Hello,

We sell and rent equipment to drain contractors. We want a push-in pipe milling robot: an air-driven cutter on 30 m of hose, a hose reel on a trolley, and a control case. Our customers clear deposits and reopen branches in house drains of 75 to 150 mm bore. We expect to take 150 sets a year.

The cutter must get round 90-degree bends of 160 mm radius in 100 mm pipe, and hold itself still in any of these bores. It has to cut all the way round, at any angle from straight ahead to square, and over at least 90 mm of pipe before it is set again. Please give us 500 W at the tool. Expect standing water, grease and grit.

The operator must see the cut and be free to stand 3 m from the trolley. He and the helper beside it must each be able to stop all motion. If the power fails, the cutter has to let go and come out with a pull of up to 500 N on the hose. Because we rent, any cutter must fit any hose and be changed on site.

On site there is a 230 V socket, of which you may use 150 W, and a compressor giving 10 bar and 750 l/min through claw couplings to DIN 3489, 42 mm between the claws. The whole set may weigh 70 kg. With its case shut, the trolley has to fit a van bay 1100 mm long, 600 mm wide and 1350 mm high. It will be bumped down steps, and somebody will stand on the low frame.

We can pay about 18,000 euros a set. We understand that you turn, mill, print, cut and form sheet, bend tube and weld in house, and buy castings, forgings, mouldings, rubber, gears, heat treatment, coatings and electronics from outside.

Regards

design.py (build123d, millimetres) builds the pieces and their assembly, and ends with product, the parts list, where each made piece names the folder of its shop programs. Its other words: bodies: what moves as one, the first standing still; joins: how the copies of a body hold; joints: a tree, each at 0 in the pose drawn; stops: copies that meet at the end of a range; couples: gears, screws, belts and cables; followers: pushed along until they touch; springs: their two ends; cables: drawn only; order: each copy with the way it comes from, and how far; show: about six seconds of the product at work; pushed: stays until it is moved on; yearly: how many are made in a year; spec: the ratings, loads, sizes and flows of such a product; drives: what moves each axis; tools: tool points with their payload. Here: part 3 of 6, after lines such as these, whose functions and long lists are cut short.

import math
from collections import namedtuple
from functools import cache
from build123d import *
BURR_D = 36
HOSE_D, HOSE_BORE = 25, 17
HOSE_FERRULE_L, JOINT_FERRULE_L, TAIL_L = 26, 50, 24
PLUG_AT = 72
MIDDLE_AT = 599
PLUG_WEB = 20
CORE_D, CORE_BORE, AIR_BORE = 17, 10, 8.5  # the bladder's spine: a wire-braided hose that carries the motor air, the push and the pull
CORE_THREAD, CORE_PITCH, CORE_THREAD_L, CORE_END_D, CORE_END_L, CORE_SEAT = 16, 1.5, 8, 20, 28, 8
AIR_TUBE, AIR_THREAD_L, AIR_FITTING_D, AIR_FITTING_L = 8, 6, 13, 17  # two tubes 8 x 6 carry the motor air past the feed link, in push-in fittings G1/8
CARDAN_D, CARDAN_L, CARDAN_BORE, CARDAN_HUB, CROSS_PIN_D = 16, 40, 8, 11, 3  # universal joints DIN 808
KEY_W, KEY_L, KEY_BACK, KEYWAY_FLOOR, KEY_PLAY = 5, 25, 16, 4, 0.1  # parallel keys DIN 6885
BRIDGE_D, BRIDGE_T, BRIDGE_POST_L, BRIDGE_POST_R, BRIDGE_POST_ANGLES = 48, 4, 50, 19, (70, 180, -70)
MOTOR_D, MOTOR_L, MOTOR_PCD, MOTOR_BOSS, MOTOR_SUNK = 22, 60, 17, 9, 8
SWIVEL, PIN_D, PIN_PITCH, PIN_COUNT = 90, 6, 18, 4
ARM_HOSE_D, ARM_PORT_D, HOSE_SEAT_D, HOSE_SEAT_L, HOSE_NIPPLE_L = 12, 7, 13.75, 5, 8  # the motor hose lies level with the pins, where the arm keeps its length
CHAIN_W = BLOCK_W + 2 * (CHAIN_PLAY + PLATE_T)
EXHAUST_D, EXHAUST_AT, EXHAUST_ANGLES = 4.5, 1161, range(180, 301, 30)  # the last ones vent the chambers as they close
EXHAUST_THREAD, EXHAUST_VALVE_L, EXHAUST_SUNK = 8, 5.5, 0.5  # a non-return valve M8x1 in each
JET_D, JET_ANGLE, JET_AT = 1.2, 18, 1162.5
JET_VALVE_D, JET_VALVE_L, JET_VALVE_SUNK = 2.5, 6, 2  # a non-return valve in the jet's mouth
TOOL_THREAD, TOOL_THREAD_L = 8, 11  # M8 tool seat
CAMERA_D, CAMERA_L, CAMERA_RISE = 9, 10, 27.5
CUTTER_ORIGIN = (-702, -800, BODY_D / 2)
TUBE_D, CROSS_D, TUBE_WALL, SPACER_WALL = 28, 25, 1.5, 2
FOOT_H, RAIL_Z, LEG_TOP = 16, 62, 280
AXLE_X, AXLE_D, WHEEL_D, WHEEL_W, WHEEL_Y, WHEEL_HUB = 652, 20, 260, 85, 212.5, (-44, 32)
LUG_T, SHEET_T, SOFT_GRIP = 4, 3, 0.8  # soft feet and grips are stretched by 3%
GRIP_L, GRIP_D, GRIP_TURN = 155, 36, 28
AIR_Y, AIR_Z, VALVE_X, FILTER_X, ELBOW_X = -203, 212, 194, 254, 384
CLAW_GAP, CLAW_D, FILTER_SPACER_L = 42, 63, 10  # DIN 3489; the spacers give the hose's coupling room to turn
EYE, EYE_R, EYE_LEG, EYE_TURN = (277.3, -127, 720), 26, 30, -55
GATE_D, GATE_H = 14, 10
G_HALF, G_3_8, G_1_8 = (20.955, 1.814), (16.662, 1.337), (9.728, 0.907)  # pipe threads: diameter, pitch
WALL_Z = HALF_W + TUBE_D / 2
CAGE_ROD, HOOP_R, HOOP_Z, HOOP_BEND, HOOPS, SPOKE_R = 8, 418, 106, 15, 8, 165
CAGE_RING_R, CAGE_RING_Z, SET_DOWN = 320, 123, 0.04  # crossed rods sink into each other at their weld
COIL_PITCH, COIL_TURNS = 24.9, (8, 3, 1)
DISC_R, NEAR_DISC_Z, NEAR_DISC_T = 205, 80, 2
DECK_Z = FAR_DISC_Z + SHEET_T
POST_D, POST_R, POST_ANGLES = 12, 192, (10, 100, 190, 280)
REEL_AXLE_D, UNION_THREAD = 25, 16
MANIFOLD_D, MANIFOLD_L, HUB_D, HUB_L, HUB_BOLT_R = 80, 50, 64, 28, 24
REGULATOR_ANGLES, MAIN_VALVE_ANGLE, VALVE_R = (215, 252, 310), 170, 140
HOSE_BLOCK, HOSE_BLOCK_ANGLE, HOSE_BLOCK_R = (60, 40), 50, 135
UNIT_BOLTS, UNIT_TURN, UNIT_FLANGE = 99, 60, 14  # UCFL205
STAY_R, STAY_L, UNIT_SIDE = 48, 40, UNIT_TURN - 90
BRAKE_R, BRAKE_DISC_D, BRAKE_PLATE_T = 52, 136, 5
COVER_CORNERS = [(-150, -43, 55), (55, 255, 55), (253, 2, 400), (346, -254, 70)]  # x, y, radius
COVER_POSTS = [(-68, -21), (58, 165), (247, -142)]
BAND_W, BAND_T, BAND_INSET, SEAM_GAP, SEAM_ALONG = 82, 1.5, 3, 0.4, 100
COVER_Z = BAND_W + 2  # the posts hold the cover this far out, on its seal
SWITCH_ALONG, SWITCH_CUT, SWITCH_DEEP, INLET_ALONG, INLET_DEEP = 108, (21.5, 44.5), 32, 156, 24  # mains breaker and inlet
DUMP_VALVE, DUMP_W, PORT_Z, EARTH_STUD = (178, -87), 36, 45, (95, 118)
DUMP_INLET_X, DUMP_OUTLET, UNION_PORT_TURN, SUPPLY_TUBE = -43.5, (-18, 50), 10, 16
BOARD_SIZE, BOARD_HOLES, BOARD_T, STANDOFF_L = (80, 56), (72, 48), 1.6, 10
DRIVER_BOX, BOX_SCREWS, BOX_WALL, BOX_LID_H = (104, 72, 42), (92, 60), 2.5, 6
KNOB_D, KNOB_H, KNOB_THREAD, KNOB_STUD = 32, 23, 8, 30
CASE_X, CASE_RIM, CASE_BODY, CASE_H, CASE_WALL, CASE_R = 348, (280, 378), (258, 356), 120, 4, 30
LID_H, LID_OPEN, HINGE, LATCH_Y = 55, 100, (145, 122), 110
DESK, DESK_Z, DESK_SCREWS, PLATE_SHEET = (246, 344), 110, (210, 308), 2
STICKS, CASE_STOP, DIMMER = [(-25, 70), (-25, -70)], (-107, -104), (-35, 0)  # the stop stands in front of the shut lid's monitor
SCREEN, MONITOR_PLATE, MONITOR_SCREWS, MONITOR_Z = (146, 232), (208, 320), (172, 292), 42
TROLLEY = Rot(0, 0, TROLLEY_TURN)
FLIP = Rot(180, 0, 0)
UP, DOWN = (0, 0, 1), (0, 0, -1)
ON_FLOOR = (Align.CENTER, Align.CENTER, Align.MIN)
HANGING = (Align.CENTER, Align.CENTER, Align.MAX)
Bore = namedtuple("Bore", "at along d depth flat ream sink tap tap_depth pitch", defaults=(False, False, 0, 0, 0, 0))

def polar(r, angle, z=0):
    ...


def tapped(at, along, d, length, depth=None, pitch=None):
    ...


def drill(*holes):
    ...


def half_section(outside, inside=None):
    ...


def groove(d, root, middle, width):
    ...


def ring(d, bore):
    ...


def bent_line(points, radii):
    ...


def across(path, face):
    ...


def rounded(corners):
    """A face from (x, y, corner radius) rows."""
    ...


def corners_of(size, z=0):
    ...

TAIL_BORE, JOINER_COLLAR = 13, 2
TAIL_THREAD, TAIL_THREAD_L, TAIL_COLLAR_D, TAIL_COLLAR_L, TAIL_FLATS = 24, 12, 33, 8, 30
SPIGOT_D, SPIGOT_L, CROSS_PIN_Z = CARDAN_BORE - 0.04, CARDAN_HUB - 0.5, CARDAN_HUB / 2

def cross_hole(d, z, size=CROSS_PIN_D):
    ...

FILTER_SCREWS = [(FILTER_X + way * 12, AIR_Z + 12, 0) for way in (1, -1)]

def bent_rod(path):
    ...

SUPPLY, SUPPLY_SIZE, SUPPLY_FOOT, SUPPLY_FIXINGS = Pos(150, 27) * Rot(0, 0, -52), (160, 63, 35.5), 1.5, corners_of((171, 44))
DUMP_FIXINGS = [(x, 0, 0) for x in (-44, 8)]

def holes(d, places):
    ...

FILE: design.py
def make_side_cover():
    with BuildPart() as cover:
        extrude(rounded(COVER_CORNERS), SHEET_T)
        holes(5.5, COVER_POSTS)
    return cover.part


def post_holes(length, thread):
    return [tapped((0, 0, 0), UP, thread, 12), tapped((0, 0, length), DOWN, thread, 12)]


def post(length, ends):
    with BuildPart() as bar:
        Cylinder(POST_D / 2, length, align=ON_FLOOR)
        drill(*ends)
    return bar.part


COVER_POST_HOLES = post_holes(COVER_Z, 5)


@cache
def make_cover_post():
    return post(COVER_Z, COVER_POST_HOLES)


# ---- Drum
DRUM_POST_L = NEAR_DISC_Z - DECK_Z
DRUM_POST_HOLES = post_holes(DRUM_POST_L, 6)
HOOP_ANGLES = [(k + 0.5) * 360 / HOOPS for k in range(HOOPS)]


def hoop_path():
    return bent_line([(CAGE_RING_R + CAGE_ROD / 2 + 0.1, CAGE_RING_Z), (HOOP_R, HOOP_Z), (HOOP_R, -HOOP_Z), (SPOKE_R, -HOOP_Z)], [HOOP_BEND] * 2)


@cache
def make_hoop():
    return bent_rod(hoop_path())


@cache
def make_cage_ring():
    with BuildPart() as hoop:
        Torus(CAGE_RING_R, CAGE_ROD / 2)
    return hoop.part


@cache
def make_drum_post():
    return post(DRUM_POST_L, DRUM_POST_HOLES)


def on_deck(r, angle, turn=0):
    return Rot(0, 0, angle) * Pos(r, 0, 0) * Rot(0, 0, turn)


REGULATORS = [on_deck(VALVE_R, a) for a in REGULATOR_ANGLES]
MAIN_VALVE, HOSE_END, DRIVER_BOARD = on_deck(VALVE_R, MAIN_VALVE_ANGLE), on_deck(HOSE_BLOCK_R, HOSE_BLOCK_ANGLE, 50), on_deck(140, 122, 90)
VALVE_SCREW_PITCH = 30
DECK_SCREWS = [(unit * Pos(0, way * VALVE_SCREW_PITCH / 2)).position for unit in (*REGULATORS, MAIN_VALVE) for way in (1, -1)] + [(HOSE_END * Pos(x, 0)).position for x in (-20, 0)]
DRIVER_POSTS = [(DRIVER_BOARD * Pos(p)).position for p in corners_of(BOARD_HOLES)]
HUB_BOLTS = [polar(HUB_BOLT_R, a) for a in (45, 135, 225, 315)]
DRUM_POSTS = [polar(POST_R, a) for a in POST_ANGLES]
MANIFOLD_BOLTS, ROTOR_LEAD = [polar(30, a) for a in (0, 120, 240)], polar(48, 100)


def make_drum_disc():
    with BuildPart() as plate:
        extrude(ring(2 * DISC_R, REEL_AXLE_D + 1), SHEET_T)
        holes(6.6, DRUM_POSTS)
        holes(5.5, HUB_BOLTS + DECK_SCREWS)
        holes(3.4, DRIVER_POSTS)
    return plate.part


def make_brake_disc():  # backs the drum disc where the pad presses
    with BuildPart() as plate:
        extrude(ring(BRAKE_DISC_D, REEL_AXLE_D + 1), BRAKE_PLATE_T)
        holes(5.5, HUB_BOLTS)
    return plate.part


def make_hub_disc():
    with BuildPart() as plate:
        extrude(ring(2 * DISC_R, REEL_AXLE_D + 1), NEAR_DISC_T)
        holes(6.6, DRUM_POSTS)
        holes(5.5, MANIFOLD_BOLTS)
        holes(10, [ROTOR_LEAD])
    return plate.part


HUB_BORE = REEL_AXLE_D + 0.05
HUB_HOLES = [tapped(p, UP, 5, 10) for p in HUB_BOLTS]
HUB_SCREW = tapped((HUB_D / 2, 0, HUB_L - 9), (-1, 0, 0), 8, 23, 25)


def make_drum_hub():
    with BuildPart() as hub:
        revolve(half_section([(HUB_D, 0, 0.5), (HUB_D, HUB_L, 1)], [(HUB_BORE, 0, 0.8), (HUB_BORE, HUB_L, 0.5)]), Axis.Z)
        drill(*HUB_HOLES, HUB_SCREW)
    return hub.part


MANIFOLD_SEALS = (MANIFOLD_L / 2 - 11, MANIFOLD_L / 2 + 11)
MANIFOLD_HOLES = [tapped((x, y, MANIFOLD_L), DOWN, 5, 10) for x, y, _ in MANIFOLD_BOLTS]
MANIFOLD_MAIN = tapped(polar(MANIFOLD_D / 2, MAIN_VALVE_ANGLE, MANIFOLD_L / 2), polar(-1, MAIN_VALVE_ANGLE), G_3_8[0], 11, 15, G_3_8[1])._replace(d=15.25)
MANIFOLD_PILOTS = [tapped(polar(MANIFOLD_D / 2, a, MANIFOLD_L / 2), polar(-1, a), G_1_8[0], 9, 26, G_1_8[1]) for a in REGULATOR_ANGLES]
MANIFOLD_FEED = MANIFOLD_MAIN._replace(d=11, depth=27, tap=0)


def make_manifold():
    inside = [(HUB_BORE, 0, 0.8), *groove(HUB_BORE, 28.3, MANIFOLD_SEALS[0], 2.65), *groove(HUB_BORE, 33, MANIFOLD_L / 2, 12),
              *groove(HUB_BORE, 28.3, MANIFOLD_SEALS[1], 2.65), (HUB_BORE, MANIFOLD_L, 0.8)]
    with BuildPart() as manifold:
        revolve(half_section([(MANIFOLD_D, 0, 1), (MANIFOLD_D, MANIFOLD_L, 0.5)], inside), Axis.Z)
        drill(*MANIFOLD_HOLES, MANIFOLD_MAIN, MANIFOLD_FEED, *MANIFOLD_PILOTS)
    return manifold.part


AXLE_FLAT, AXLE_FLAT_Z, AXLE_FLAT_W = 11.5, DECK_Z + HUB_SCREW.at[2], 12
REEL_AXLE_HOLES = [tapped((0, 0, WALL_Z), DOWN, UNION_THREAD, 14, 111, 1.5),
                   Bore((REEL_AXLE_D / 2, 0, NEAR_DISC_Z - MANIFOLD_L / 2), (-1, 0, 0), 9, REEL_AXLE_D + 1)]


def make_reel_axle():
    with BuildPart() as axle:
        revolve(half_section([(REEL_AXLE_D, -WALL_Z, 1), (REEL_AXLE_D, WALL_Z, 1)]), Axis.Z)
        with Locations((AXLE_FLAT, 0, AXLE_FLAT_Z)):
            Box(REEL_AXLE_D, REEL_AXLE_D, AXLE_FLAT_W, align=(Align.MIN, Align.CENTER, Align.CENTER), mode=Mode.SUBTRACT)
        drill(*REEL_AXLE_HOLES)
    return axle.part


BLOCK_L, BLOCK_H = HOSE_BLOCK
LINE_EXITS = [(x, y) for x in (-14, -4) for y in (-4, 4)]
HOSE_BLOCK_AIR = tapped((-BLOCK_L / 2, 0, BLOCK_H / 2), (1, 0, 0), G_3_8[0], 10, 35, G_3_8[1])._replace(d=15.25)
HOSE_BLOCK_TAIL = tapped((BLOCK_L / 2, 0, BLOCK_H / 2), (-1, 0, 0), TAIL_THREAD, TAIL_THREAD_L + 2.5, 26, 1.5)._replace(flat=True)
HOSE_BLOCK_HOLES = [HOSE_BLOCK_TAIL, HOSE_BLOCK_AIR,
                    *[Bore((x, y, BLOCK_H), DOWN, 4.2, 15) for x, y in LINE_EXITS], *[tapped((x, 0, 0), UP, 5, 7, 9) for x in (-20, 0)]]


def make_hose_block():  # the push rod and the four lines come in through the hose tail and are potted in here
    with BuildPart() as block:
        Box(BLOCK_L, BLOCK_H, BLOCK_H, align=ON_FLOOR)
        drill(*HOSE_BLOCK_HOLES)
    return block.part


# ---- Control case: plates and boards
DESK_BOARD = Pos(45, 0)
DESK_POSTS = [(DESK_BOARD * Pos(p)).position for p in corners_of(BOARD_HOLES)]
DESK_LEAD = (100, 40)
MONITOR_FIXINGS = corners_of((75, 75))  # VESA 75


def make_control_plate():
    with BuildPart() as plate:
        with BuildSketch():
            RectangleRounded(*DESK, CASE_R - CASE_WALL - 2)
        extrude(amount=PLATE_SHEET)
        holes(22.3, [*STICKS, CASE_STOP])
        holes(10.2, [DIMMER])
        holes(10, [DESK_LEAD])
        holes(4.5, corners_of(DESK_SCREWS))
        holes(3.4, DESK_POSTS)
    return plate.part


def make_monitor_plate():
    with BuildPart() as plate:
        with BuildSketch():
            RectangleRounded(*MONITOR_PLATE, 15)
        extrude(amount=PLATE_SHEET)
        holes(4.5, corners_of(MONITOR_SCREWS) + MONITOR_FIXINGS)
    return plate.part


# Plugs on the three boards: x, y, turn, ways
RELAY_PLUGS = {"supply": (14, -21, 0, 2), "dump": (25, -21, 0, 2), "case": (35, 0, 90, 10), "reel": (-16, 21, 0, 8), "stop": (5, 21, 0, 4), "start": (18, 21, 0, 2), "lamps": (-35, 0, 90, 4)}
DRIVER_PLUGS = {"reel": (-17, 21, 0, 8), "clamp": (24, 21, 0, 3), "feed": (13, 21, 0, 3), "swivel": (2, 21, 0, 3), "valve": (35, 0, 90, 2), "hose": (-35, 0, 90, 8)}
JOYSTICK_PLUGS = {"case": (12, 21, 0, 10), "left": (-18, -21, 0, 5), "right": (-18, 21, 0, 5), "dimmer": (-35, -8, 90, 3), "stop": (-35, 6, 90, 4), "monitor": (35, 0, 90, 4)}


def circuit_board():
    with BuildPart() as board:
        Box(*BOARD_SIZE, BOARD_T, align=ON_FLOOR)
        holes(3.2, corners_of(BOARD_HOLES))
    return board.part


def make_driver_board():
    return circuit_board()


def make_relay_board():
    return circuit_board()


def make_joystick_board():
    return circuit_board()


# ---- Standard parts
CAP_HEADS = {2: (3.8, 1.5), 3: (5.5, 2.5), 4: (7, 3), 5: (8.5, 4), 6: (10, 5)}  # head, key
BUTTON_HEADS = {3: (5.7, 1.65, 2), 4: (7.6, 2.2, 2.5), 5: (9.5, 2.75, 3), 6: (10.5, 3.3, 4)}  # head, height, key


def hexagon(flats, start, end, mode=Mode.ADD):
    extrude(Pos(0, 0, start) * Face(Wire.make_polygon([polar(flats / math.sqrt(3), 60 * k) for k in range(6)])), end - start, dir=UP, mode=mode)


def rod(d, start, end, mode=Mode.ADD, on=None):
    with Locations((on or Pos()) * Pos(0, 0, start)):
        Cylinder(d / 2, end - start, align=ON_FLOOR, mode=mode)


def block(x, y, z, mode=Mode.ADD):
    with Locations((min(x), min(y), min(z))):
        Box(*(abs(b - a) for a, b in (x, y, z)), align=Align.MIN, mode=mode)


ALONG_X, ALONG_Y = Rot(0, 90, 0), Rot(-90, 0, 0)


def round_part(outside, inside=None):
    with BuildPart() as part:
        revolve(half_section(outside, inside), Axis.Z)
    return part.part


@cache
def make_cap_screw(d, length):
    head, key = CAP_HEADS[d]
    with BuildPart() as screw:
        revolve(half_section([(d, -length, 0.12 * d), (d, 0), (head, 0), (head, d, 0.1 * d)]), Axis.Z)
        hexagon(key, 0.45 * d, d, Mode.SUBTRACT)
    return screw.part


@cache
def make_button_screw(d, length):
    head, height, key = BUTTON_HEADS[d]
    with BuildPart() as screw:
        revolve(half_section([(d, -length, 0.12 * d), (d, 0), (head, 0), (head, 0.2 * height), (0.82 * head, 0.65 * height), (0.52 * head, height)]), Axis.Z)
        hexagon(key, 0.3 * height, height, Mode.SUBTRACT)
    return screw.part


@cache
def make_countersunk_screw():
    with BuildPart() as screw:
        revolve(half_section([(4, -8, 0.4), (4, -2.48), (8.96, 0)]), Axis.Z)
        hexagon(2.5, -1.8, 0, Mode.SUBTRACT)
    return screw.part


@cache
def make_set_screw(d, length):
    with BuildPart() as screw:
        revolve(half_section([(d, -length, 0.12 * d), (d, 0)]), Axis.Z)
        hexagon(d / 2, -0.39 * min(length, 1.5 * d), 0, Mode.SUBTRACT)
    return screw.part


@cache
def make_spring_pin(length):
    with BuildPart() as pin:
        revolve(half_section([(CROSS_PIN_D, -length / 2, 0.3), (CROSS_PIN_D, length / 2, 0.3)], [(CROSS_PIN_D - 1.2, -length / 2), (CROSS_PIN_D - 1.2, length / 2)]), Axis.Z)
        block((-0.18, 0.18), (0, CROSS_PIN_D), (-length, length), Mode.SUBTRACT)
    return pin.part


@cache
def make_parallel_key():
    with BuildPart() as key:
        with BuildSketch():
            SlotOverall(KEY_L, KEY_W)
        extrude(amount=KEY_W)
    return key.part


@cache
def make_bolt(d, length, flats, height):
    with BuildPart() as bolt:
        revolve(half_section([(d, -length, 0.6), (d, 0)]), Axis.Z)
        hexagon(flats, 0, height)
    return bolt.part


@cache
def make_nut(d, flats, height):
    with BuildPart() as nut:
        hexagon(flats, 0, height)
        rod(d, 0, height, Mode.SUBTRACT)
    return nut.part


@cache
def make_ring(bore, d, height):
    return round_part([(d, 0), (d, height)], [(bore, 0), (bore, height)])


@cache
def make_dowel(d, length):
    return round_part([(d, 0, 0.1 * d), (d, length, 0.1 * d)])


@cache
def make_o_ring(bore, cord):
    with BuildPart() as seal:
        Torus((bore + cord) / 2, cord / 2)
    return seal.part


@cache
def make_circlip(root, thickness, width, lug):
    with BuildPart() as clip:
        with Locations((-width / 4, 0)):
            rod(root + 2 * width, 0, thickness)
        block((root / 2 - 1, root / 2 + lug), (-root / 5 - 1, root / 5 + 1), (0, thickness))
        rod(root, 0, thickness, Mode.SUBTRACT)
        block((0, root), (-root / 30, root / 30), (0, thickness), Mode.SUBTRACT)
    return clip.part


STOP_CLIP_ROOT, STOP_CLIP_T = 5.7, 0.7


@cache
def make_stop_pin():
    return round_part([(PIN_D, -CHAIN_W - 2, 0.4), *groove(PIN_D, STOP_CLIP_ROOT, -CHAIN_W - 0.4, 0.8), (PIN_D, 0), (8.5, 0), (8.5, 1.5, 0.4)])


# ---- Bought units of the cutter
@cache
def make_link_joint():
    half, root, ear = CARDAN_L / 2, CARDAN_L / 2 - CARDAN_HUB - 1, 0.28 * CARDAN_D
    with BuildPart() as joint:
        rod(CARDAN_D, -half, half)
        for side in (Pos(), FLIP * Rot(0, 0, 90)):  # each fork is open across its ears, and ends short of the other hub
            with Locations(side):
                Box(CARDAN_D, 2 * ear + 0.4, root, align=ON_FLOOR, mode=Mode.SUBTRACT)
            with Locations(side * Pos(0, 0, -ear)):
                Box(2 * ear, CARDAN_D, ear, align=HANGING, mode=Mode.SUBTRACT)
        Box(2 * ear + 0.4, 2 * ear + 0.4, 2 * ear)
        for way in (1, -1):
            rod(CARDAN_BORE, *sorted((way * half, way * (half - CARDAN_HUB))), Mode.SUBTRACT)
            drill(cross_hole(CARDAN_D, way * (half - CROSS_PIN_Z)))
    return joint.part


BRIDGE_STUD_L, BRIDGE_SOCKET_L = 8, 12


@cache
def make_bridge_post():
    with BuildPart() as post:
        hexagon(8, 0, BRIDGE_POST_L)
        revolve(half_section([(5, BRIDGE_POST_L), (5, BRIDGE_POST_L + BRIDGE_STUD_L, 0.5)]), Axis.Z)
        rod(5, 0, BRIDGE_SOCKET_L, Mode.SUBTRACT)
    return post.part


@cache
def make_air_fitting():  # a key turns it from inside, before the tube is pushed in
    outside = [(G_1_8[0], -AIR_THREAD_L, 0.5), (G_1_8[0], 0), (AIR_FITTING_D, 0), (AIR_FITTING_D, AIR_FITTING_L - 3), (AIR_TUBE + 2, AIR_FITTING_L - 3),
               (AIR_TUBE + 2, AIR_FITTING_L - 1.5), (AIR_FITTING_D, AIR_FITTING_L - 1.5), (AIR_FITTING_D, AIR_FITTING_L, 0.4)]
    with BuildPart() as fitting:
        revolve(half_section(outside, [(5, -AIR_THREAD_L), (5, 1), (AIR_TUBE + 0.1, 1), (AIR_TUBE + 0.1, AIR_FITTING_L)]), Axis.Z)
        hexagon(6, -AIR_THREAD_L, 1, Mode.SUBTRACT)
    return fitting.part

@cache
def make_core_end():  # the hose is crimped in it beforehand; its thread swivels, and is turned by a spanner, or by a key from the plug's face
    outside = [(CORE_THREAD, -CORE_THREAD_L, 0.8), (CORE_THREAD, CORE_SEAT - 2), (CORE_END_D, CORE_SEAT - 2), (CORE_END_D, CORE_END_L, 0.5)]
    inside = [(7, -CORE_THREAD_L), (7, CORE_END_L), (CORE_BORE, CORE_END_L), (CORE_BORE, CORE_SEAT), (CORE_D, CORE_SEAT), (CORE_D, CORE_END_L)]
    with BuildPart() as end:
        hexagon(17, 0, CORE_SEAT - 2)
        rod(7, 0, CORE_SEAT, Mode.SUBTRACT)
        revolve(half_section(outside, inside), Axis.Z)
        hexagon(7, -CORE_THREAD_L, 0, Mode.SUBTRACT)
    return end.part


CORE_AT = PLUG_AT + PLUG_WEB + CORE_SEAT


def make_core_hose():  # it coils inside the swollen bladder, as that shortens
    return make_ring(CORE_BORE, CORE_D, MIDDLE_AT - CORE_SEAT - CORE_AT)


def make_jet_valve():
    d = JET_VALVE_D + 0.02
    return round_part([(d, -JET_VALVE_L, 0.25), (d, 0)], [(JET_D, -JET_VALVE_L), (JET_D, 0)])


@cache
def make_exhaust_valve():
    with BuildPart() as valve:
        revolve(half_section([(EXHAUST_THREAD, -EXHAUST_VALVE_L, 0.5), (EXHAUST_THREAD, 0, 0.3)], [(EXHAUST_D, -EXHAUST_VALVE_L), (EXHAUST_D, 0)]), Axis.Z)
        hexagon(5, -2, 0, Mode.SUBTRACT)
    return valve.part


@cache
def make_barb_nipple():
    with BuildPart() as nipple:
        revolve(half_section([(3, -3), (3, 2.5), (2.6, 2.5), (2.6, 5), (3.3, 5), (2.4, 7.5)]), Axis.Z)
        hexagon(4.5, 0, 2.5)
        rod(1.5, -3, 7.5, Mode.SUBTRACT)
    return nipple.part


@cache
def make_hose_nipple():  # the hose is crimped in it beforehand; a key turns its thread from the far side of the flange
    ferrule_d = ARM_HOSE_D + 1.5
    with BuildPart() as nipple:
        revolve(half_section([(10, -5, 0.5), (10, 0), (ferrule_d, 0), (ferrule_d, HOSE_NIPPLE_L, 0.4)], [(6.5, -5), (6.5, HOSE_NIPPLE_L)]), Axis.Z)
        hexagon(6, -5, 0, Mode.SUBTRACT)
    return nipple.part


def make_gear_motor():
    with BuildPart() as motor:
        revolve(half_section([(MOTOR_BOSS, -MOTOR_L), (MOTOR_BOSS, 2 - MOTOR_L), (MOTOR_D - 0.4, 2 - MOTOR_L, 1), (MOTOR_D - 0.4, -36), (MOTOR_D, -36), (MOTOR_D, 0, 0.3), (12, 0), (12, 2)]), Axis.Z)
        rod(4.05, -8, 2, Mode.SUBTRACT)
        for way in (1, -1):
            rod(2, -4, 0, Mode.SUBTRACT, Pos(0, way * MOTOR_PCD / 2))
    return motor.part


def make_gear_motor_shaft():
    with BuildPart() as shaft:
        rod(3.98, -7.95, 12)
        block((1.5, 3), (-3, 3), (4, 12), Mode.SUBTRACT)
    return shaft.part


def make_camera():
    with BuildPart() as camera:
        rod(CAMERA_D, 0, CAMERA_L)
        rod(3.4, CAMERA_L - 0.5, CAMERA_L, Mode.SUBTRACT)
        with Locations((0, 0, CAMERA_L)), PolarLocations(3.1, 6):  # LEDs round the sapphire window
            Cylinder(0.7, 0.6, mode=Mode.SUBTRACT)
    return camera.part


def make_burr():  # mushroom with brazed carbide grit
    r, centre = BURR_D / 2 - 1, 7.5
    with BuildPart() as burr:
        with Locations((0, 0, centre)):
            Sphere(r)
        split(bisect_by=Plane.XY.offset(3))
        hexagon(14, 0, 3)
        grains = [Rot(0, 0, 360 * (k + row / 2) / count) * Rot(0, 97 - 15 * row, 0) * Pos(0, 0, r - 0.9) for row, count in enumerate((22, 22, 20, 17, 13, 9, 3)) for k in range(count)]
        with Locations(*[Pos(0, 0, centre) * grain for grain in grains]):
            Cone(1.9, 0.5, 1.9, align=ON_FLOOR)
        rod(TOOL_THREAD, 0, TOOL_THREAD_L + 3, Mode.SUBTRACT)
    return burr.part


# ---- Hose: polyurethane jacket round the motor air, three pilot tubes, a cable and a glass-fibre push rod
LEADER_R, LEADER_TURN = 73, 78
JOINT = Pos(CUTTER_ORIGIN) * Pos(0, 0, LEADER_R) * Rot(0, LEADER_TURN, 0) * Pos(-HOSE_FERRULE_L, 0, -LEADER_R) * Rot(0, -90, 0)
HOSE_WAY = [(-1098, 214, 290), (-1089, 217, 404), (-1066, 190, 552), (-1020, 135, 689), (-944, 55, 803), (-823, -30, 881), (-691, -95, 912), (-542, -150, 910),
            (-372, -195, 882), (-198, -213, 838), (-24, -208, 790), (130, -182, 751), EYE, (385, -92, 695), (490, -78, 632), (575, -72, 530), (614, -70, 410), (578, -70, 296)]


def make_leader():
    with BuildLine(Plane.XZ) as line:
        Line((HOSE_FERRULE_L, 0), (0, 0))
        bend = JernArc((0, 0), (-1, 0), LEADER_R, -LEADER_TURN)
    straight = Edge.make_line(bend @ 1, bend @ 1 + (bend % 1) * HOSE_FERRULE_L)
    path = Wire([*line.edges(), straight])
    with BuildPart() as leader:
        sweep(across(path, ring(HOSE_D, HOSE_BORE)), path)
    return leader.part


def arc_pair(start, ahead, end, onward):
    """Two tangent arcs that leave one point and reach the next, each in its given direction."""
    chord = end - start
    along = chord.dot(ahead + onward)
    reach = chord.length ** 2 / (along + math.sqrt(along ** 2 + 2 * (1 - ahead.dot(onward)) * chord.length ** 2))
    first = Edge.make_tangent_arc(start, ahead, (start + end + (ahead - onward) * reach) / 2)
    return [first, Edge.make_tangent_arc(first @ 1, first % 1, end)]


def make_free_hose():  # the length that is paid out, from the joiner through the hook to the coil
    straight = Edge.make_line((0, 0, JOINER_COLLAR), (0, 0, JOINER_COLLAR + JOINT_FERRULE_L))
    points = [straight @ 1, *[(JOINT.inverse() * TROLLEY * Pos(p)).position for p in HOSE_WAY]]
    legs = [(end - start).normalized() for start, end in zip(points, points[1:])]
    marks = list(zip(points, [Vector(UP), *[(before + after).normalized() for before, after in zip(legs, legs[1:])], legs[-1]]))
    path = Wire([straight, *[arc for start, end in zip(marks, marks[1:]) for arc in arc_pair(*start, *end)]])
    with BuildPart() as hose:
        sweep(across(path, ring(HOSE_D, HOSE_BORE)), path)
    return hose.part


HOSE_STUB_L = HOSE_FERRULE_L + 4


def make_hose_end():
    return make_ring(HOSE_BORE, HOSE_D, HOSE_STUB_L)


COIL_SIDES = 18
COIL_R, COIL_Z = HOOP_R - CAGE_ROD / 2 - HOSE_D / 2, -HOOP_Z + CAGE_ROD / 2 + HOSE_D / 2 / math.cos(math.pi / COIL_SIDES)


def make_hose_coil():
    nested = COIL_PITCH * math.sqrt(3) / 2
    last = COIL_Z + (COIL_TURNS[0] - 1) * COIL_PITCH
    turns = [(COIL_R - layer * nested, last - (k + layer / 2) * COIL_PITCH) for layer, count in enumerate(COIL_TURNS) for k in range(count)]
    with BuildSketch() as pack:
        with Locations(*turns):
            RegularPolygon(HOSE_D / 2, COIL_SIDES, major_radius=False, rotation=180 / COIL_SIDES)
    with BuildPart() as coil:
        with BuildSketch(Plane.XZ):
            add(Face(pack.face().outer_wire()))
            with Locations(*turns):
                RegularPolygon(HOSE_BORE / 2, 6, major_radius=False, mode=Mode.SUBTRACT)
        revolve(axis=Axis.Z)
    return coil.part


# ---- Bought units of the trolley
@cache
def make_foot():
    bore = TUBE_D - 2 * TUBE_WALL + SOFT_GRIP
    return round_part([(40, 0, 2), (48, FOOT_H - 4), (46, FOOT_H - 1), (TUBE_D + 4, FOOT_H), (bore, FOOT_H), (bore, FOOT_H + 22, 2)])


@cache
def make_leg_cap():
    return round_part([(TUBE_D - 2 * TUBE_WALL + 0.08, -12, 1), (TUBE_D - 2 * TUBE_WALL + 0.08, 0), (TUBE_D, 0), (TUBE_D, 3, 1)])


@cache
def make_grip():
    with BuildPart() as grip:
        revolve(half_section([(GRIP_D + 8, 10 - GRIP_L, 1), (GRIP_D + 8, 16 - GRIP_L), (GRIP_D, 20 - GRIP_L), (GRIP_D, 10, 4)]), Axis.Z)
        outer = rounded([(0, 10 - GRIP_L, 0), (76, 22 - GRIP_L, 26), (76, -14, 26), (0, 10, 0)])
        inner = rounded([(GRIP_D / 2 - 1, 22 - GRIP_L, 4), (68, 30 - GRIP_L, 19), (68, -21, 19), (GRIP_D / 2 - 1, -5, 4)])
        extrude(Plane.XZ * (outer - inner), 12, both=True)
        rod(TUBE_D - SOFT_GRIP, 10 - GRIP_L, 0, Mode.SUBTRACT)
    return grip.part


RIM_D, TYRE_WALL = 124, 4.5
TREAD_DEPTH, TREAD_PITCHES, TREAD_ROW, TREAD_GROOVE, TREAD_GAP, TREAD_POINT, SHOULDER_R = 4.5, 44, 15.5, 3, 5.5, 4, 25
TREAD_BLOCK = math.pi * WHEEL_D / TREAD_PITCHES - TREAD_GAP


@cache
def make_tyre():  # five rows of blocks, each half a pitch from the next
    r, w, seat, row, half = WHEEL_D / 2 - 0.45, WHEEL_W / 2, RIM_D / 2 - 6, (TREAD_ROW - TREAD_GROOVE) / 2, TREAD_BLOCK / 2
    floor, shoulder = WHEEL_D / 2 - TREAD_DEPTH, r - SHOULDER_R
    with BuildPart() as crown_block:
        with BuildSketch(Plane.YZ.offset(r)):
            Polygon((-half, -row), (half, -row), (half + TREAD_POINT, 0), (half, row), (-half, row), (TREAD_POINT - half, 0), align=None)
        extrude(amount=-1.6 * TREAD_DEPTH)
    with BuildPart() as shoulder_block:
        extrude(Plane.XZ * rounded([(shoulder - 0.5, 0, 0), (r, 0, 0), (r, w, SHOULDER_R), (shoulder - 0.5, w, 0)]), half, both=True)
        extrude(Pos(0, 0, 2 * TREAD_ROW - row) * rounded([(0, 0, 0), (r, -half, 0), (r, half, 0)]), w, dir=UP, mode=Mode.INTERSECT)
    rows = [(0, Pos(), crown_block), *[(0.5, Pos(0, 0, way * TREAD_ROW), crown_block) for way in (1, -1)], *[(0, side, shoulder_block) for side in (Pos(), FLIP)]]
    chamber = [(seat + TYRE_WALL, 22), (seat + 22, w - TYRE_WALL - 2), (shoulder, w - TYRE_WALL - 2), (floor - TYRE_WALL, 20)]
    with BuildPart() as tyre:
        with BuildSketch(Plane.XZ):
            with BuildLine():
                bead = Polyline((seat, 0), (seat, 28), (seat + 7, 28))
                side = ThreePointArc(bead @ 1, (seat + 30, w - 0.5), (shoulder - 2, w - 1))
                Polyline(side @ 1, (floor - 7, w - 9), (floor, 20), (floor, 0))
                mirror(about=Plane.XZ)
            make_face()
            Polygon(*[(x, -z) for x, z in chamber], *chamber[::-1], align=None, mode=Mode.SUBTRACT)  # the air chamber
        revolve(axis=Axis.Z)
        add([Rot(0, 0, 360 * (k + lag) / TREAD_PITCHES) * place * lug.part for lag, place, lug in rows for k in range(TREAD_PITCHES)])
    return tyre.part


@cache
def make_rim():
    seat, inner, outer = RIM_D - 12, *WHEEL_HUB
    with BuildPart() as rim:
        outside = [(RIM_D, -32, 1), (RIM_D, -28), (seat, -28), (seat, 28), (RIM_D, 28), (RIM_D, 32, 1)]
        revolve(half_section(outside, [(seat - 4, -32), (seat - 10, -2), (30, -2), (30, 2), (seat - 10, 2), (seat - 4, 32)]), Axis.Z)
        rod(36, inner, outer)
        with PolarLocations(35, 10):
            Box(40, 3.5, 52)
        rod(AXLE_D + 0.1, inner, outer, Mode.SUBTRACT)
    return rim.part


@cache
def make_bearing_unit():
    with BuildPart() as unit:
        with BuildSketch():
            Circle(34)
            with Locations((-UNIT_BOLTS / 2, 0), (UNIT_BOLTS / 2, 0)):
                Circle(15.5)
            make_hull()
        extrude(amount=UNIT_FLANGE)
        revolve(half_section([(64, UNIT_FLANGE), (62, 27, 1)]), Axis.Z)
        revolve(half_section([(52, 0), (52, 7.5), (33.8, 7.5), (33.8, 24.5), (46, 24.5), (46, 27)]), Axis.Z, mode=Mode.SUBTRACT)
        for way in (1, -1):
            rod(16, 0, UNIT_FLANGE, Mode.SUBTRACT, Pos(way * UNIT_BOLTS / 2, 0))
    return unit.part


GRUBS = [Rot(0, 0, a) * Pos(REEL_AXLE_D / 2, 0, 31) * ALONG_X for a in (30, 150)]  # z points out of the shaft
RING_GRUB = Pos(-REEL_AXLE_D / 2, 0, 3) * Rot(0, -90, 0)


@cache
def make_bearing_unit_ring():
    with BuildPart() as insert:
        revolve(half_section([(33.7, 1.7, 0.6), (33.7, 35.8, 0.6)], [(REEL_AXLE_D, 1.7), (REEL_AXLE_D, 35.8)]), Axis.Z)
        for grub in GRUBS:
            rod(6, -1, 6, Mode.SUBTRACT, grub)
    return insert.part


def make_star_knob(d, stud, length):
    with BuildPart() as knob:
        revolve(half_section([(stud, -length, 0.6), (stud, 0), (0.45 * d, 0), (0.45 * d, 0.3 * d), (d, 0.3 * d, 1.5), (d, 0.62 * d, 2)]), Axis.Z)
        with PolarLocations(0.56 * d, 7):
            Cylinder(0.15 * d, 2 * d, mode=Mode.SUBTRACT)
    return knob.part


def make_case_knob():
    with BuildPart() as knob:
        revolve(half_section([(KNOB_THREAD, -KNOB_STUD, 0.8), (KNOB_THREAD, 0), (KNOB_D / 2, 0), (KNOB_D / 2, KNOB_H - 14), (KNOB_D, KNOB_H - 14, 1), (KNOB_D, KNOB_H, 2)]), Axis.Z)
        with PolarLocations(KNOB_D / 2 + 1.5, 12):  # flutes for the fingers
            Cylinder(3, KNOB_H, align=ON_FLOOR, mode=Mode.SUBTRACT)
    return knob.part


GATE_PIN_L = 2 * EYE_R + GATE_H + 6


def make_gate_pin():
    return round_part([(6, -GATE_PIN_L, 0.8), (6, 0), (15, 0), (15, 22), (20, 25), (20, 31, 1.5)])


UNION_FOOT, PIPE_PORT_L = 3, 10
UNION_PORT = Rot(0, 0, UNION_PORT_TURN) * Pos(32, 0, PORT_Z + SHEET_T) * ALONG_X


def make_union():
    with BuildPart() as union:
        rod(40, 14, 70)
        rod(24, -32, 0, on=UNION_PORT)
        with Locations(Rot(0, 0, UNIT_SIDE + 180)):  # torque arm
            block((15, 19), (-7, 7), (SHEET_T, 15))
            block((15, STAY_R + 7), (-7, 7), (SHEET_T, SHEET_T + UNION_FOOT))
            rod(5.5, 0, 10, Mode.SUBTRACT, Pos(STAY_R, 0))
        rod(20.1, 14, 40, Mode.SUBTRACT)
        rod(12, 40, 56, Mode.SUBTRACT)
        rod(12, -32, 0, Mode.SUBTRACT, UNION_PORT)
        rod(G_3_8[0], -PIPE_PORT_L, 0, Mode.SUBTRACT, UNION_PORT)
    return union.part


def make_union_rotor():
    with BuildPart() as rotor:
        revolve(half_section([(UNION_THREAD, -11, 0.8), (UNION_THREAD, 0), (20, 0), (20, 39.9)]), Axis.Z)
        hexagon(24, 0, 12)
        rod(11, -11, 40, Mode.SUBTRACT)
    return rotor.part


REEL_RING_L, REEL_RING_TAB = 34, 6
REEL_RING_Z = WALL_Z - STAY_L - REEL_RING_L


def make_reel_slip_ring():
    with BuildPart() as stator:
        extrude(Pos(0, 0, 6) * ring(62, 40.1), REEL_RING_L - 6)
        block((30, STAY_R + 7), (-8, 8), (REEL_RING_L - REEL_RING_TAB, REEL_RING_L))
        rod(5, 0, REEL_RING_L, Mode.SUBTRACT, Pos(STAY_R, 0))
    return stator.part


def make_reel_slip_ring_rotor():
    with BuildPart() as rotor:
        revolve(half_section([(46, 0), (46, 5.9), (40, 5.9), (40, REEL_RING_L)], [(REEL_AXLE_D, 0), (REEL_AXLE_D, REEL_RING_L)]), Axis.Z)
        rod(4, -1, 12, Mode.SUBTRACT, RING_GRUB)
    return rotor.part


@cache
def make_push_in(thread, tube, length=19.5):
    body, collar = length - 3.5, length - 1.5
    with BuildPart() as fitting:
        revolve(half_section([(thread, -7, 0.6), (thread, 0), (tube + 5, 0), (tube + 5, body), (tube + 3, body), (tube + 3, collar), (tube + 6, collar), (tube + 6, length)]), Axis.Z)
        hexagon(max(round(thread + 3), tube + 6), 0, 7)
        bore = min(tube - 2, thread - 4)
        revolve(half_section([(bore, -7), (bore, 5), (tube + 0.1, 5), (tube + 0.1, length)]), Axis.Z, mode=Mode.SUBTRACT)
    return fitting.part


def fixing_holes(d, places, deep=8):
    for place in places:
        rod(d, 0, deep, Mode.SUBTRACT, Pos(place))


VALVE_FIXINGS = [(0, way * VALVE_SCREW_PITCH / 2, 0) for way in (1, -1)]
REGULATOR_H, MAIN_VALVE_H = 96, 100


@cache
def make_regulator():
    with BuildPart() as valve:
        Box(50, 50, REGULATOR_H, align=ON_FLOOR)
        fillet(valve.edges().filter_by(Axis.Z), 5)
        block((-22, 22), (-26, 26), (36, 38))
        for x in (-13, 13):  # supply and outlet, push-in
            rod(12, REGULATOR_H, REGULATOR_H + 12, on=Pos(x, 0))
        rod(10, REGULATOR_H, REGULATOR_H + 8, on=Pos(0, 16))
        fixing_holes(5, VALVE_FIXINGS)
    return valve.part


MAIN_VALVE_IN, MAIN_VALVE_OUT, MAIN_VALVE_COIL = (0, 0, 66), (-32, 0, 20), (0, -26, MAIN_VALVE_H)


def make_main_valve():
    with BuildPart() as valve:
        block((-22, 22), (-40, 22), (0, 50))
        rod(28, 50, MAIN_VALVE_H, on=Pos(MAIN_VALVE_COIL[:2]))
        for port in (Pos(MAIN_VALVE_IN), Pos(MAIN_VALVE_OUT) * Rot(0, -90, 0)):  # push-in, tube 12
            rod(20, -18, 0, on=port)
            rod(12.1, -8, 0, Mode.SUBTRACT, port)
        fixing_holes(5, VALVE_FIXINGS)
    return valve.part


DUMP_ENDS, DUMP_COIL, SUPPLY_FITTING_L, SILENCER_THREAD, SILENCER_NIPPLE_L = (-58, 20), (38, 0, 60), 28, (13, 1.337), 92
DUMP_PORTS = {"inlet": (G_3_8, Pos(DUMP_INLET_X, -DUMP_W / 2, COVER_Z / 2) * Rot(90, 0, 0)), "exhaust": (SILENCER_THREAD, Pos(0, -DUMP_W / 2, PORT_Z) * Rot(90, 0, 0)),
              "outlet": (G_3_8, Pos(DUMP_OUTLET[0], DUMP_W / 2, DUMP_OUTLET[1]) * ALONG_Y), "gauge": (G_1_8, Pos(DUMP_ENDS[0], 6, DUMP_OUTLET[1]) * Rot(0, -90, 0))}  # z points out of each


def make_dump_valve():
    with BuildPart() as valve:
        block(DUMP_ENDS, (-DUMP_W / 2, DUMP_W / 2), (0, 64))
        block((DUMP_ENDS[1], 56), (-14, 14), (24, DUMP_COIL[2]))
        for (d, _), port in DUMP_PORTS.values():
            rod(d, -PIPE_PORT_L, 0, Mode.SUBTRACT, port)
        fixing_holes(5, DUMP_FIXINGS)
    return valve.part


def make_silencer():
    d, start = SILENCER_THREAD[0], SILENCER_NIPPLE_L
    with BuildPart() as silencer:
        revolve(half_section([(d, -8), (d, start), (18, start), (18, start + 80, 1)], [(8, -8), (8, start + 74), (0, start + 74), (0, start + 80)]), Axis.Z)
        hexagon(17, start, start + 12)
        rod(8, start - 6, start + 14, Mode.SUBTRACT)
    return silencer.part


def make_power_supply():
    with BuildPart() as supply:
        Box(*SUPPLY_SIZE, align=ON_FLOOR)
        chamfer(supply.edges().filter_by(Axis.X).group_by(Axis.Z)[-1], 3)
        Box(SUPPLY_SIZE[0] + 20, SUPPLY_SIZE[1], SUPPLY_FOOT, align=ON_FLOOR)
        fixing_holes(4.5, SUPPLY_FIXINGS, SUPPLY_FOOT)
    return supply.part


def make_mains_switch():
    with BuildPart() as switch:
        Box(SWITCH_CUT[0] + 10, SWITCH_CUT[1] + 10, 3, align=ON_FLOOR)
        Box(SWITCH_CUT[0] - 0.2, SWITCH_CUT[1] - 0.2, SWITCH_DEEP, align=HANGING)
        block((-8, 8), (-SWITCH_CUT[1] / 2 - 0.5, SWITCH_CUT[1] / 2 + 0.5), (-BAND_T - 2, -BAND_T))
        block((-11, 11), (-20, 20), (3, 11))  # the boot
        fillet(switch.edges().group_by(Axis.Z)[-1], 4)
    return switch.part


def make_mains_inlet():
    return panel_unit([(27, 0), (27, 3), (24, 3), (24, 5), (28, 5), (28, 20, 2)], 20, INLET_DEEP, 18)


def make_cover_seal():  # drawn free, 0.8 into the cover
    outline = rounded(COVER_CORNERS).outer_wire()
    strip = lambda lip: Face(outline.offset_2d(lip - BAND_INSET), [outline.offset_2d(-BAND_INSET - BAND_T - lip)])
    with BuildPart() as seal:
        extrude(Pos(0, 0, BAND_W - 4) * strip(1.2), COVER_Z + 0.8 - BAND_W + 4, dir=UP)
        extrude(strip(0), BAND_W, dir=UP, mode=Mode.SUBTRACT)
    return seal.part


BOX_SPLIT = DRIVER_BOX[2] - BOX_LID_H


def box_shell(start, end, floor):
    with BuildSketch(Plane.XY.offset(start)) as plan:
        RectangleRounded(*DRIVER_BOX[:2], 6)
    extrude(plan.sketch, end - start)
    block(*[(-size / 2 + BOX_WALL, size / 2 - BOX_WALL) for size in DRIVER_BOX[:2]], (start + BOX_WALL, end) if floor == start else (start, end - BOX_WALL), Mode.SUBTRACT)
    for place in corners_of(BOX_SCREWS):
        block(*[(v - 3.5, v + 3.5) for v in place[:2]], (start, end))


def make_driver_box():
    with BuildPart() as box:
        box_shell(0, BOX_SPLIT, 0)
        fixing_holes(3.4, corners_of(BOARD_HOLES), BOX_WALL)
        fixing_holes(3, corners_of(BOX_SCREWS, BOX_SPLIT - 8))
    return box.part


def make_driver_lid():  # a membrane entry lies over each plug
    with BuildPart() as lid:
        box_shell(BOX_SPLIT, DRIVER_BOX[2], DRIVER_BOX[2])
        fixing_holes(3.4, corners_of(BOX_SCREWS, BOX_SPLIT))
        for x, y, *_ in DRIVER_PLUGS.values():
            rod(9, DRIVER_BOX[2], DRIVER_BOX[2] + 2, on=Pos(x, y))
            rod(4.1, BOX_SPLIT, DRIVER_BOX[2] + 2, Mode.SUBTRACT, Pos(x, y))
    return lid.part


def panel_unit(front, thread, deep, body=None):
    """A unit that goes through a panel from the front; its nut comes from behind."""
    return round_part([(body or thread, -deep), *([(body, -12), (thread, -12)] if body else []), (thread, 0), *front])


def make_stop_body():
    return panel_unit([(36, 0), (36, 3), (30, 5), (28, 13)], 22, 45, 21)


def make_stop_head():
    return round_part([(18, 13), (18, 18), (30, 20), (30, 28, 2), (18, 30)])


def make_desk_stop():
    return panel_unit([(29, 0), (29, 19), (24, 25)], 22, 45, 21)


def make_desk_stop_head():
    return round_part([(18, 25), (18, 27), (28, 28), (28, 38.5, 1.5), (18, 40)])


def make_start_button():
    return panel_unit([(29, 0), (29, 8, 1.5), (22, 8), (22, 11, 1)], 22, 40, 21)


@cache
def make_lamp():
    return panel_unit([(9, 0), (9, 2), (5.5, 2.5), (3, 4.5)], 6, 14)


def make_gauge():
    with BuildPart() as gauge:
        revolve(half_section([(9, -42), (9, -26), (35.8, -26), (35.8, 0), (43, 0), (43, 4, 1.5)]), Axis.Z)
        rod(35, 2, 4, Mode.SUBTRACT)
        with Locations(Pos(0, 0, 2) * Rot(0, 0, 40)):
            Box(24, 1.5, 1.6)
            Cylinder(2.5, 2)
        with Locations((0, 0, 2)), PolarLocations(15, 9, start_angle=-45, angular_range=270, endpoint=True):  # a tick for each 2 bar
            Box(3, 0.8, 0.6, mode=Mode.SUBTRACT)
    return gauge.part


def make_gland(thread, cable):
    with BuildPart() as gland:
        revolve(half_section([(thread, -8), (thread, 0), (thread + 3, 0), (thread + 3, 16), (cable + 3, 21)]), Axis.Z)
        hexagon(thread + 4, 0, 4)
        rod(cable + 0.2, -8, 21, Mode.SUBTRACT)
    return gland.part


CONNECTOR_L = 46


def make_case_socket():
    return round_part([(16, -12), (16, 0), (21, 0), (21, 3), (16, 3), (16, 12)])


def make_case_plug():
    return round_part([(20, 4, 0.5), (20, 18), (18, 18), (18, CONNECTOR_L - 8), (13, CONNECTOR_L)], [(16, 4), (16, 12), (0, 12), (0, CONNECTOR_L)])


def make_grommet(hole, bore, wall):
    lip = 1.2 * hole
    return round_part([(lip, -wall - 2, 0.6), *groove(lip, hole, -wall / 2, wall), (lip, 2, 0.6)], [(bore, -wall - 2), (bore, 2)])


CABLE_D, CABLE_OUT, CABLE_BACK = 9, 22, 4


@cache
def make_cable_tie():
    with BuildPart() as tie:
        for grow, mode in ((1.2, Mode.ADD), (0, Mode.SUBTRACT)):
            wide, narrow, reach = TUBE_D / 2 + grow, CABLE_D / 2 + 0.3 + grow, math.hypot(CABLE_OUT, CABLE_BACK)
            lean = math.degrees(math.acos((wide - narrow) / reach))
            ends = [Vector(reach, 0) + Vector(polar(narrow, way * lean)) for way in (1, -1)]
            loop = Wire([Edge.make_three_point_arc(polar(wide, lean), (-wide, 0), polar(wide, -lean)), Edge.make_line(polar(wide, -lean), ends[1]),
                         Edge.make_three_point_arc(ends[1], (reach + narrow, 0), ends[0]), Edge.make_line(ends[0], polar(wide, lean))])
            extrude(Face(loop), 2, both=True, mode=mode)
    return tie.part


# ---- Air inlet set, all G1/2, along x
VALVE_L, FILTER_W, FILTER_HEAD, BOWL_D, BOWL_END, PIPE_DEEP = 55, 52, (-30, 24), 50, -139, 11
SIGHT, SIGHT_SIZE, DRAIN_L = Rot(0, 0, -45) * Pos(0, 1 - BOWL_D / 2, BOWL_END + 16), (8, 2, 60), 26
CLAW_FACE, CLAW_SEAL_D, CLAW_SEAL_L, CAM_D = 34, 33, 8, 48
LEVER_L, LEVER_GRIP_L, LEVER_W, LEVER_T, LEVER_SEAT, LEVER_OUT = 100, 62, 14, 2.5, 26, 43


def make_claw_coupling():  # its claws lie level
    back, claw_r = CLAW_FACE - 9, CLAW_D / 2
    with BuildPart() as claw:
        revolve(half_section([(G_HALF[0], -PIPE_DEEP), (G_HALF[0], 0), (25, 0), (25, back - 9), (CLAW_GAP - 2, back - 2), (CLAW_GAP - 2, CLAW_FACE, 1)]), Axis.Z)
        hexagon(27, 0, 10)
        section = [(15, back - 3, 0), (claw_r, back + 1, 5), (claw_r, CLAW_FACE + 10, 3), (CLAW_GAP / 2, CLAW_FACE + 10, 1), (CLAW_GAP / 2, CLAW_FACE + 6, 0),
                   (CAM_D / 2 + 2, CLAW_FACE + 6, 0), (CAM_D / 2 + 2, CLAW_FACE - 3, 0), (15, CLAW_FACE - 3, 0)]
        for turn in (90, 270):  # a claw, and a quarter turn on the cam that the other coupling's claw grips
            revolve(Rot(0, 0, turn - 15) * Plane.XZ.location * rounded(section), Axis.Z, 30)
            revolve(Rot(0, 0, turn + 65) * half_section([(CAM_D, CLAW_FACE - 5.5, 1), (CAM_D, CLAW_FACE, 1)], [(30, CLAW_FACE - 5.5), (30, CLAW_FACE)]), Axis.Z, 50)
        revolve(half_section([(15, -PIPE_DEEP), (15, CLAW_FACE - CLAW_SEAL_L + 2), (CLAW_SEAL_D, CLAW_FACE - CLAW_SEAL_L + 2), (CLAW_SEAL_D, CLAW_FACE)]), Axis.Z, mode=Mode.SUBTRACT)
    return claw.part


def make_claw_seal():
    start, end = CLAW_FACE - CLAW_SEAL_L + 2, CLAW_FACE + 2
    return round_part([(CLAW_SEAL_D, start), (CLAW_SEAL_D, end, 1)], [(19, start), (19, end, 1)])


def make_ball_valve():
    with BuildPart() as valve:
        rod(31, -15, 15)
        for start in (-VALVE_L / 2, 15):
            hexagon(26, start, start + VALVE_L / 2 - 15)
        rod(14, 0, 24, on=ALONG_Y)
        rod(15, -VALVE_L / 2, VALVE_L / 2, Mode.SUBTRACT)
        for start in (-VALVE_L / 2, VALVE_L / 2 - 13):
            rod(G_HALF[0], start, start + 13, Mode.SUBTRACT)
        rod(8.05, 12, 24, Mode.SUBTRACT, ALONG_Y)
        rod(11.1, 9, 12, Mode.SUBTRACT, ALONG_Y)
    return valve.part


def make_valve_lever():  # with its stem; cranked, to pass the filter
    crank = [(LEVER_SEAT, -9), (LEVER_SEAT, 12), (LEVER_OUT, 29), (LEVER_OUT, LEVER_L - 2)]
    with BuildPart() as lever:
        rod(11, 9.1, 11.95, on=ALONG_Y)
        rod(8, 11, LEVER_SEAT + 8, on=ALONG_Y)
        extrude(Plane.YZ * rounded([*[(y, z, 0) for y, z in crank], *[(y + LEVER_T, z - (k in (1, 2)), 0) for k, (y, z) in enumerate(crank)][::-1]]), LEVER_W / 2, both=True)
        with Locations(ALONG_Y * Pos(0, 0, LEVER_SEAT + LEVER_T)):
            Cylinder(6.5, 4, align=ON_FLOOR)
    return lever.part


def make_lever_grip():
    grab = 0.03
    with BuildPart() as grip:
        with BuildSketch(Plane.XY.offset(LEVER_L)):
            with Locations((0, LEVER_OUT + LEVER_T / 2)):
                RectangleRounded(LEVER_W + 3.5, LEVER_T + 3.5, 2)
        extrude(amount=-LEVER_GRIP_L)
        block((grab - LEVER_W / 2, LEVER_W / 2 - grab), (LEVER_OUT + grab, LEVER_OUT + LEVER_T - grab), (0, LEVER_L - 2), Mode.SUBTRACT)
    return grip.part


NIPPLE_L = FILTER_X - FILTER_W / 2 - VALVE_X - VALVE_L / 2


def make_double_nipple():
    with BuildPart() as nipple:
        rod(G_HALF[0], -PIPE_DEEP, NIPPLE_L + PIPE_DEEP)
        hexagon(24, 0, NIPPLE_L)
        rod(15, -PIPE_DEEP, NIPPLE_L + PIPE_DEEP, Mode.SUBTRACT)
    return nipple.part


def make_filter():
    half, neck = FILTER_W / 2, FILTER_HEAD[0] - 26
    with BuildPart() as unit:
        with BuildSketch(Plane.XY.offset(FILTER_HEAD[0])):
            RectangleRounded(FILTER_W, FILTER_W, 8)
        extrude(amount=FILTER_HEAD[1] - FILTER_HEAD[0])
        chamfer(unit.edges().group_by(Axis.Z)[-1], 2)
        revolve(half_section([(BOWL_D, BOWL_END, 3), (BOWL_D, neck), (FILTER_W - 0.5, neck), (FILTER_W - 0.5, FILTER_HEAD[0])]), Axis.Z)
        with Locations(SIGHT):
            Box(*SIGHT_SIZE, align=ON_FLOOR, mode=Mode.SUBTRACT)
        block(*BOWL_LATCH, Mode.SUBTRACT)
        rod(15, -half, half, Mode.SUBTRACT, ALONG_X)
        for start in (-half, half - 13):
            rod(G_HALF[0], start, start + 13, Mode.SUBTRACT, ALONG_X)
        for x, z, _ in FILTER_SCREWS:
            rod(5, half - 8, half, Mode.SUBTRACT, Pos(x - FILTER_X, 0, z - AIR_Z) * ALONG_Y)
    return unit.part


def make_sight_glass():
    with BuildPart() as glass:
        with Locations(SIGHT):
            Box(*SIGHT_SIZE, align=ON_FLOOR)
    return glass.part


def make_filter_drain():
    with BuildPart() as drain:
        revolve(half_section([(20, BOWL_END - DRAIN_L, 1.5), (23, BOWL_END - 8), (27, BOWL_END - 8), (27, BOWL_END)]), Axis.Z)
        with Locations((0, 0, BOWL_END - DRAIN_L)), PolarLocations(11.3, 10):  # flutes for the fingers
            Cylinder(1.5, 13, align=ON_FLOOR, mode=Mode.SUBTRACT)
    return drain.part


BOWL_LATCH = ((-9, 9), (-29, -23), (-56, -32))


def make_bowl_latch():
    with BuildPart() as latch:
        block(*BOWL_LATCH)
        with Locations(*[(0, BOWL_LATCH[1][0], z) for z in (-52, -48, -44)]):
            Box(12, 1.6, 1.6, mode=Mode.SUBTRACT)
    return latch.part


ELBOW_L, ELBOW_UP = ELBOW_X - FILTER_X - FILTER_W / 2, 24


def make_outlet_elbow():
    with BuildPart() as elbow:
        revolve(half_section([(G_HALF[0], -PIPE_DEEP), (G_HALF[0], 0), (23, 0), (23, ELBOW_L - 14), (27, ELBOW_L - 14), (27, ELBOW_L + 13, 3)]), Axis.Z)
        hexagon(25, 0, 10)
        hexagon(25, 52, 66)
        rod(SUPPLY_TUBE + 7, 0, ELBOW_UP, on=Pos(0, 0, ELBOW_L) * Rot(0, -90, 0))
        rod(14, -PIPE_DEEP, ELBOW_L + 7, Mode.SUBTRACT)
        rod(12, 0, ELBOW_UP, Mode.SUBTRACT, Pos(0, 0, ELBOW_L) * Rot(0, -90, 0))
        rod(SUPPLY_TUBE + 0.1, 8, ELBOW_UP, Mode.SUBTRACT, Pos(0, 0, ELBOW_L) * Rot(0, -90, 0))
    return elbow.part


# ---- Control case: a moulded, watertight case as sold
CASE_SOCKET = Pos(CASE_BODY[0] / 2, -50, 34) * ALONG_X
RIBS = [way * y for way in (1, -1) for y in (LATCH_Y - 24, LATCH_Y + 24)]
HINGES_Y, LID_RIM, HANDLE_Y = (-LATCH_Y, LATCH_Y), 8, (56, 72)


def shell(start, end, floor):
    """Tub between two heights, closed at the floor's."""
    for inset, mode in ((0, Mode.ADD), (CASE_WALL, Mode.SUBTRACT)):
        low, high = (start + inset, end) if floor == start else (start, end - inset)
        tub = Solid.extrude(Pos(0, 0, low) * rounded([(x - math.copysign(inset, x), y - math.copysign(inset, y), CASE_R - inset) for x, y, _ in [corners_of(CASE_BODY)[k] for k in (0, 2, 3, 1)]]), (0, 0, high - low))
        add(tub.fillet(16 - inset, tub.edges().group_by(Axis.Z)[0 if floor == start else -1]), mode=mode)


def rim(start, end):
    with BuildSketch() as flange:
        RectangleRounded(*CASE_RIM, CASE_R + 6)
        RectangleRounded(CASE_BODY[0] - 2, CASE_BODY[1] - 2, CASE_R - 1, mode=Mode.SUBTRACT)
    return Pos(0, 0, start) * flange.face(), end - start


def padlock_eyes(start, end):
    front = -CASE_BODY[0] / 2
    for way in (1, -1):
        block((front - 24, front - 2), (way * (LATCH_Y + 24), way * (LATCH_Y + 48)), (start, end))
        rod(8, start, end, Mode.SUBTRACT, Pos(front - 17, way * (LATCH_Y + 38)))
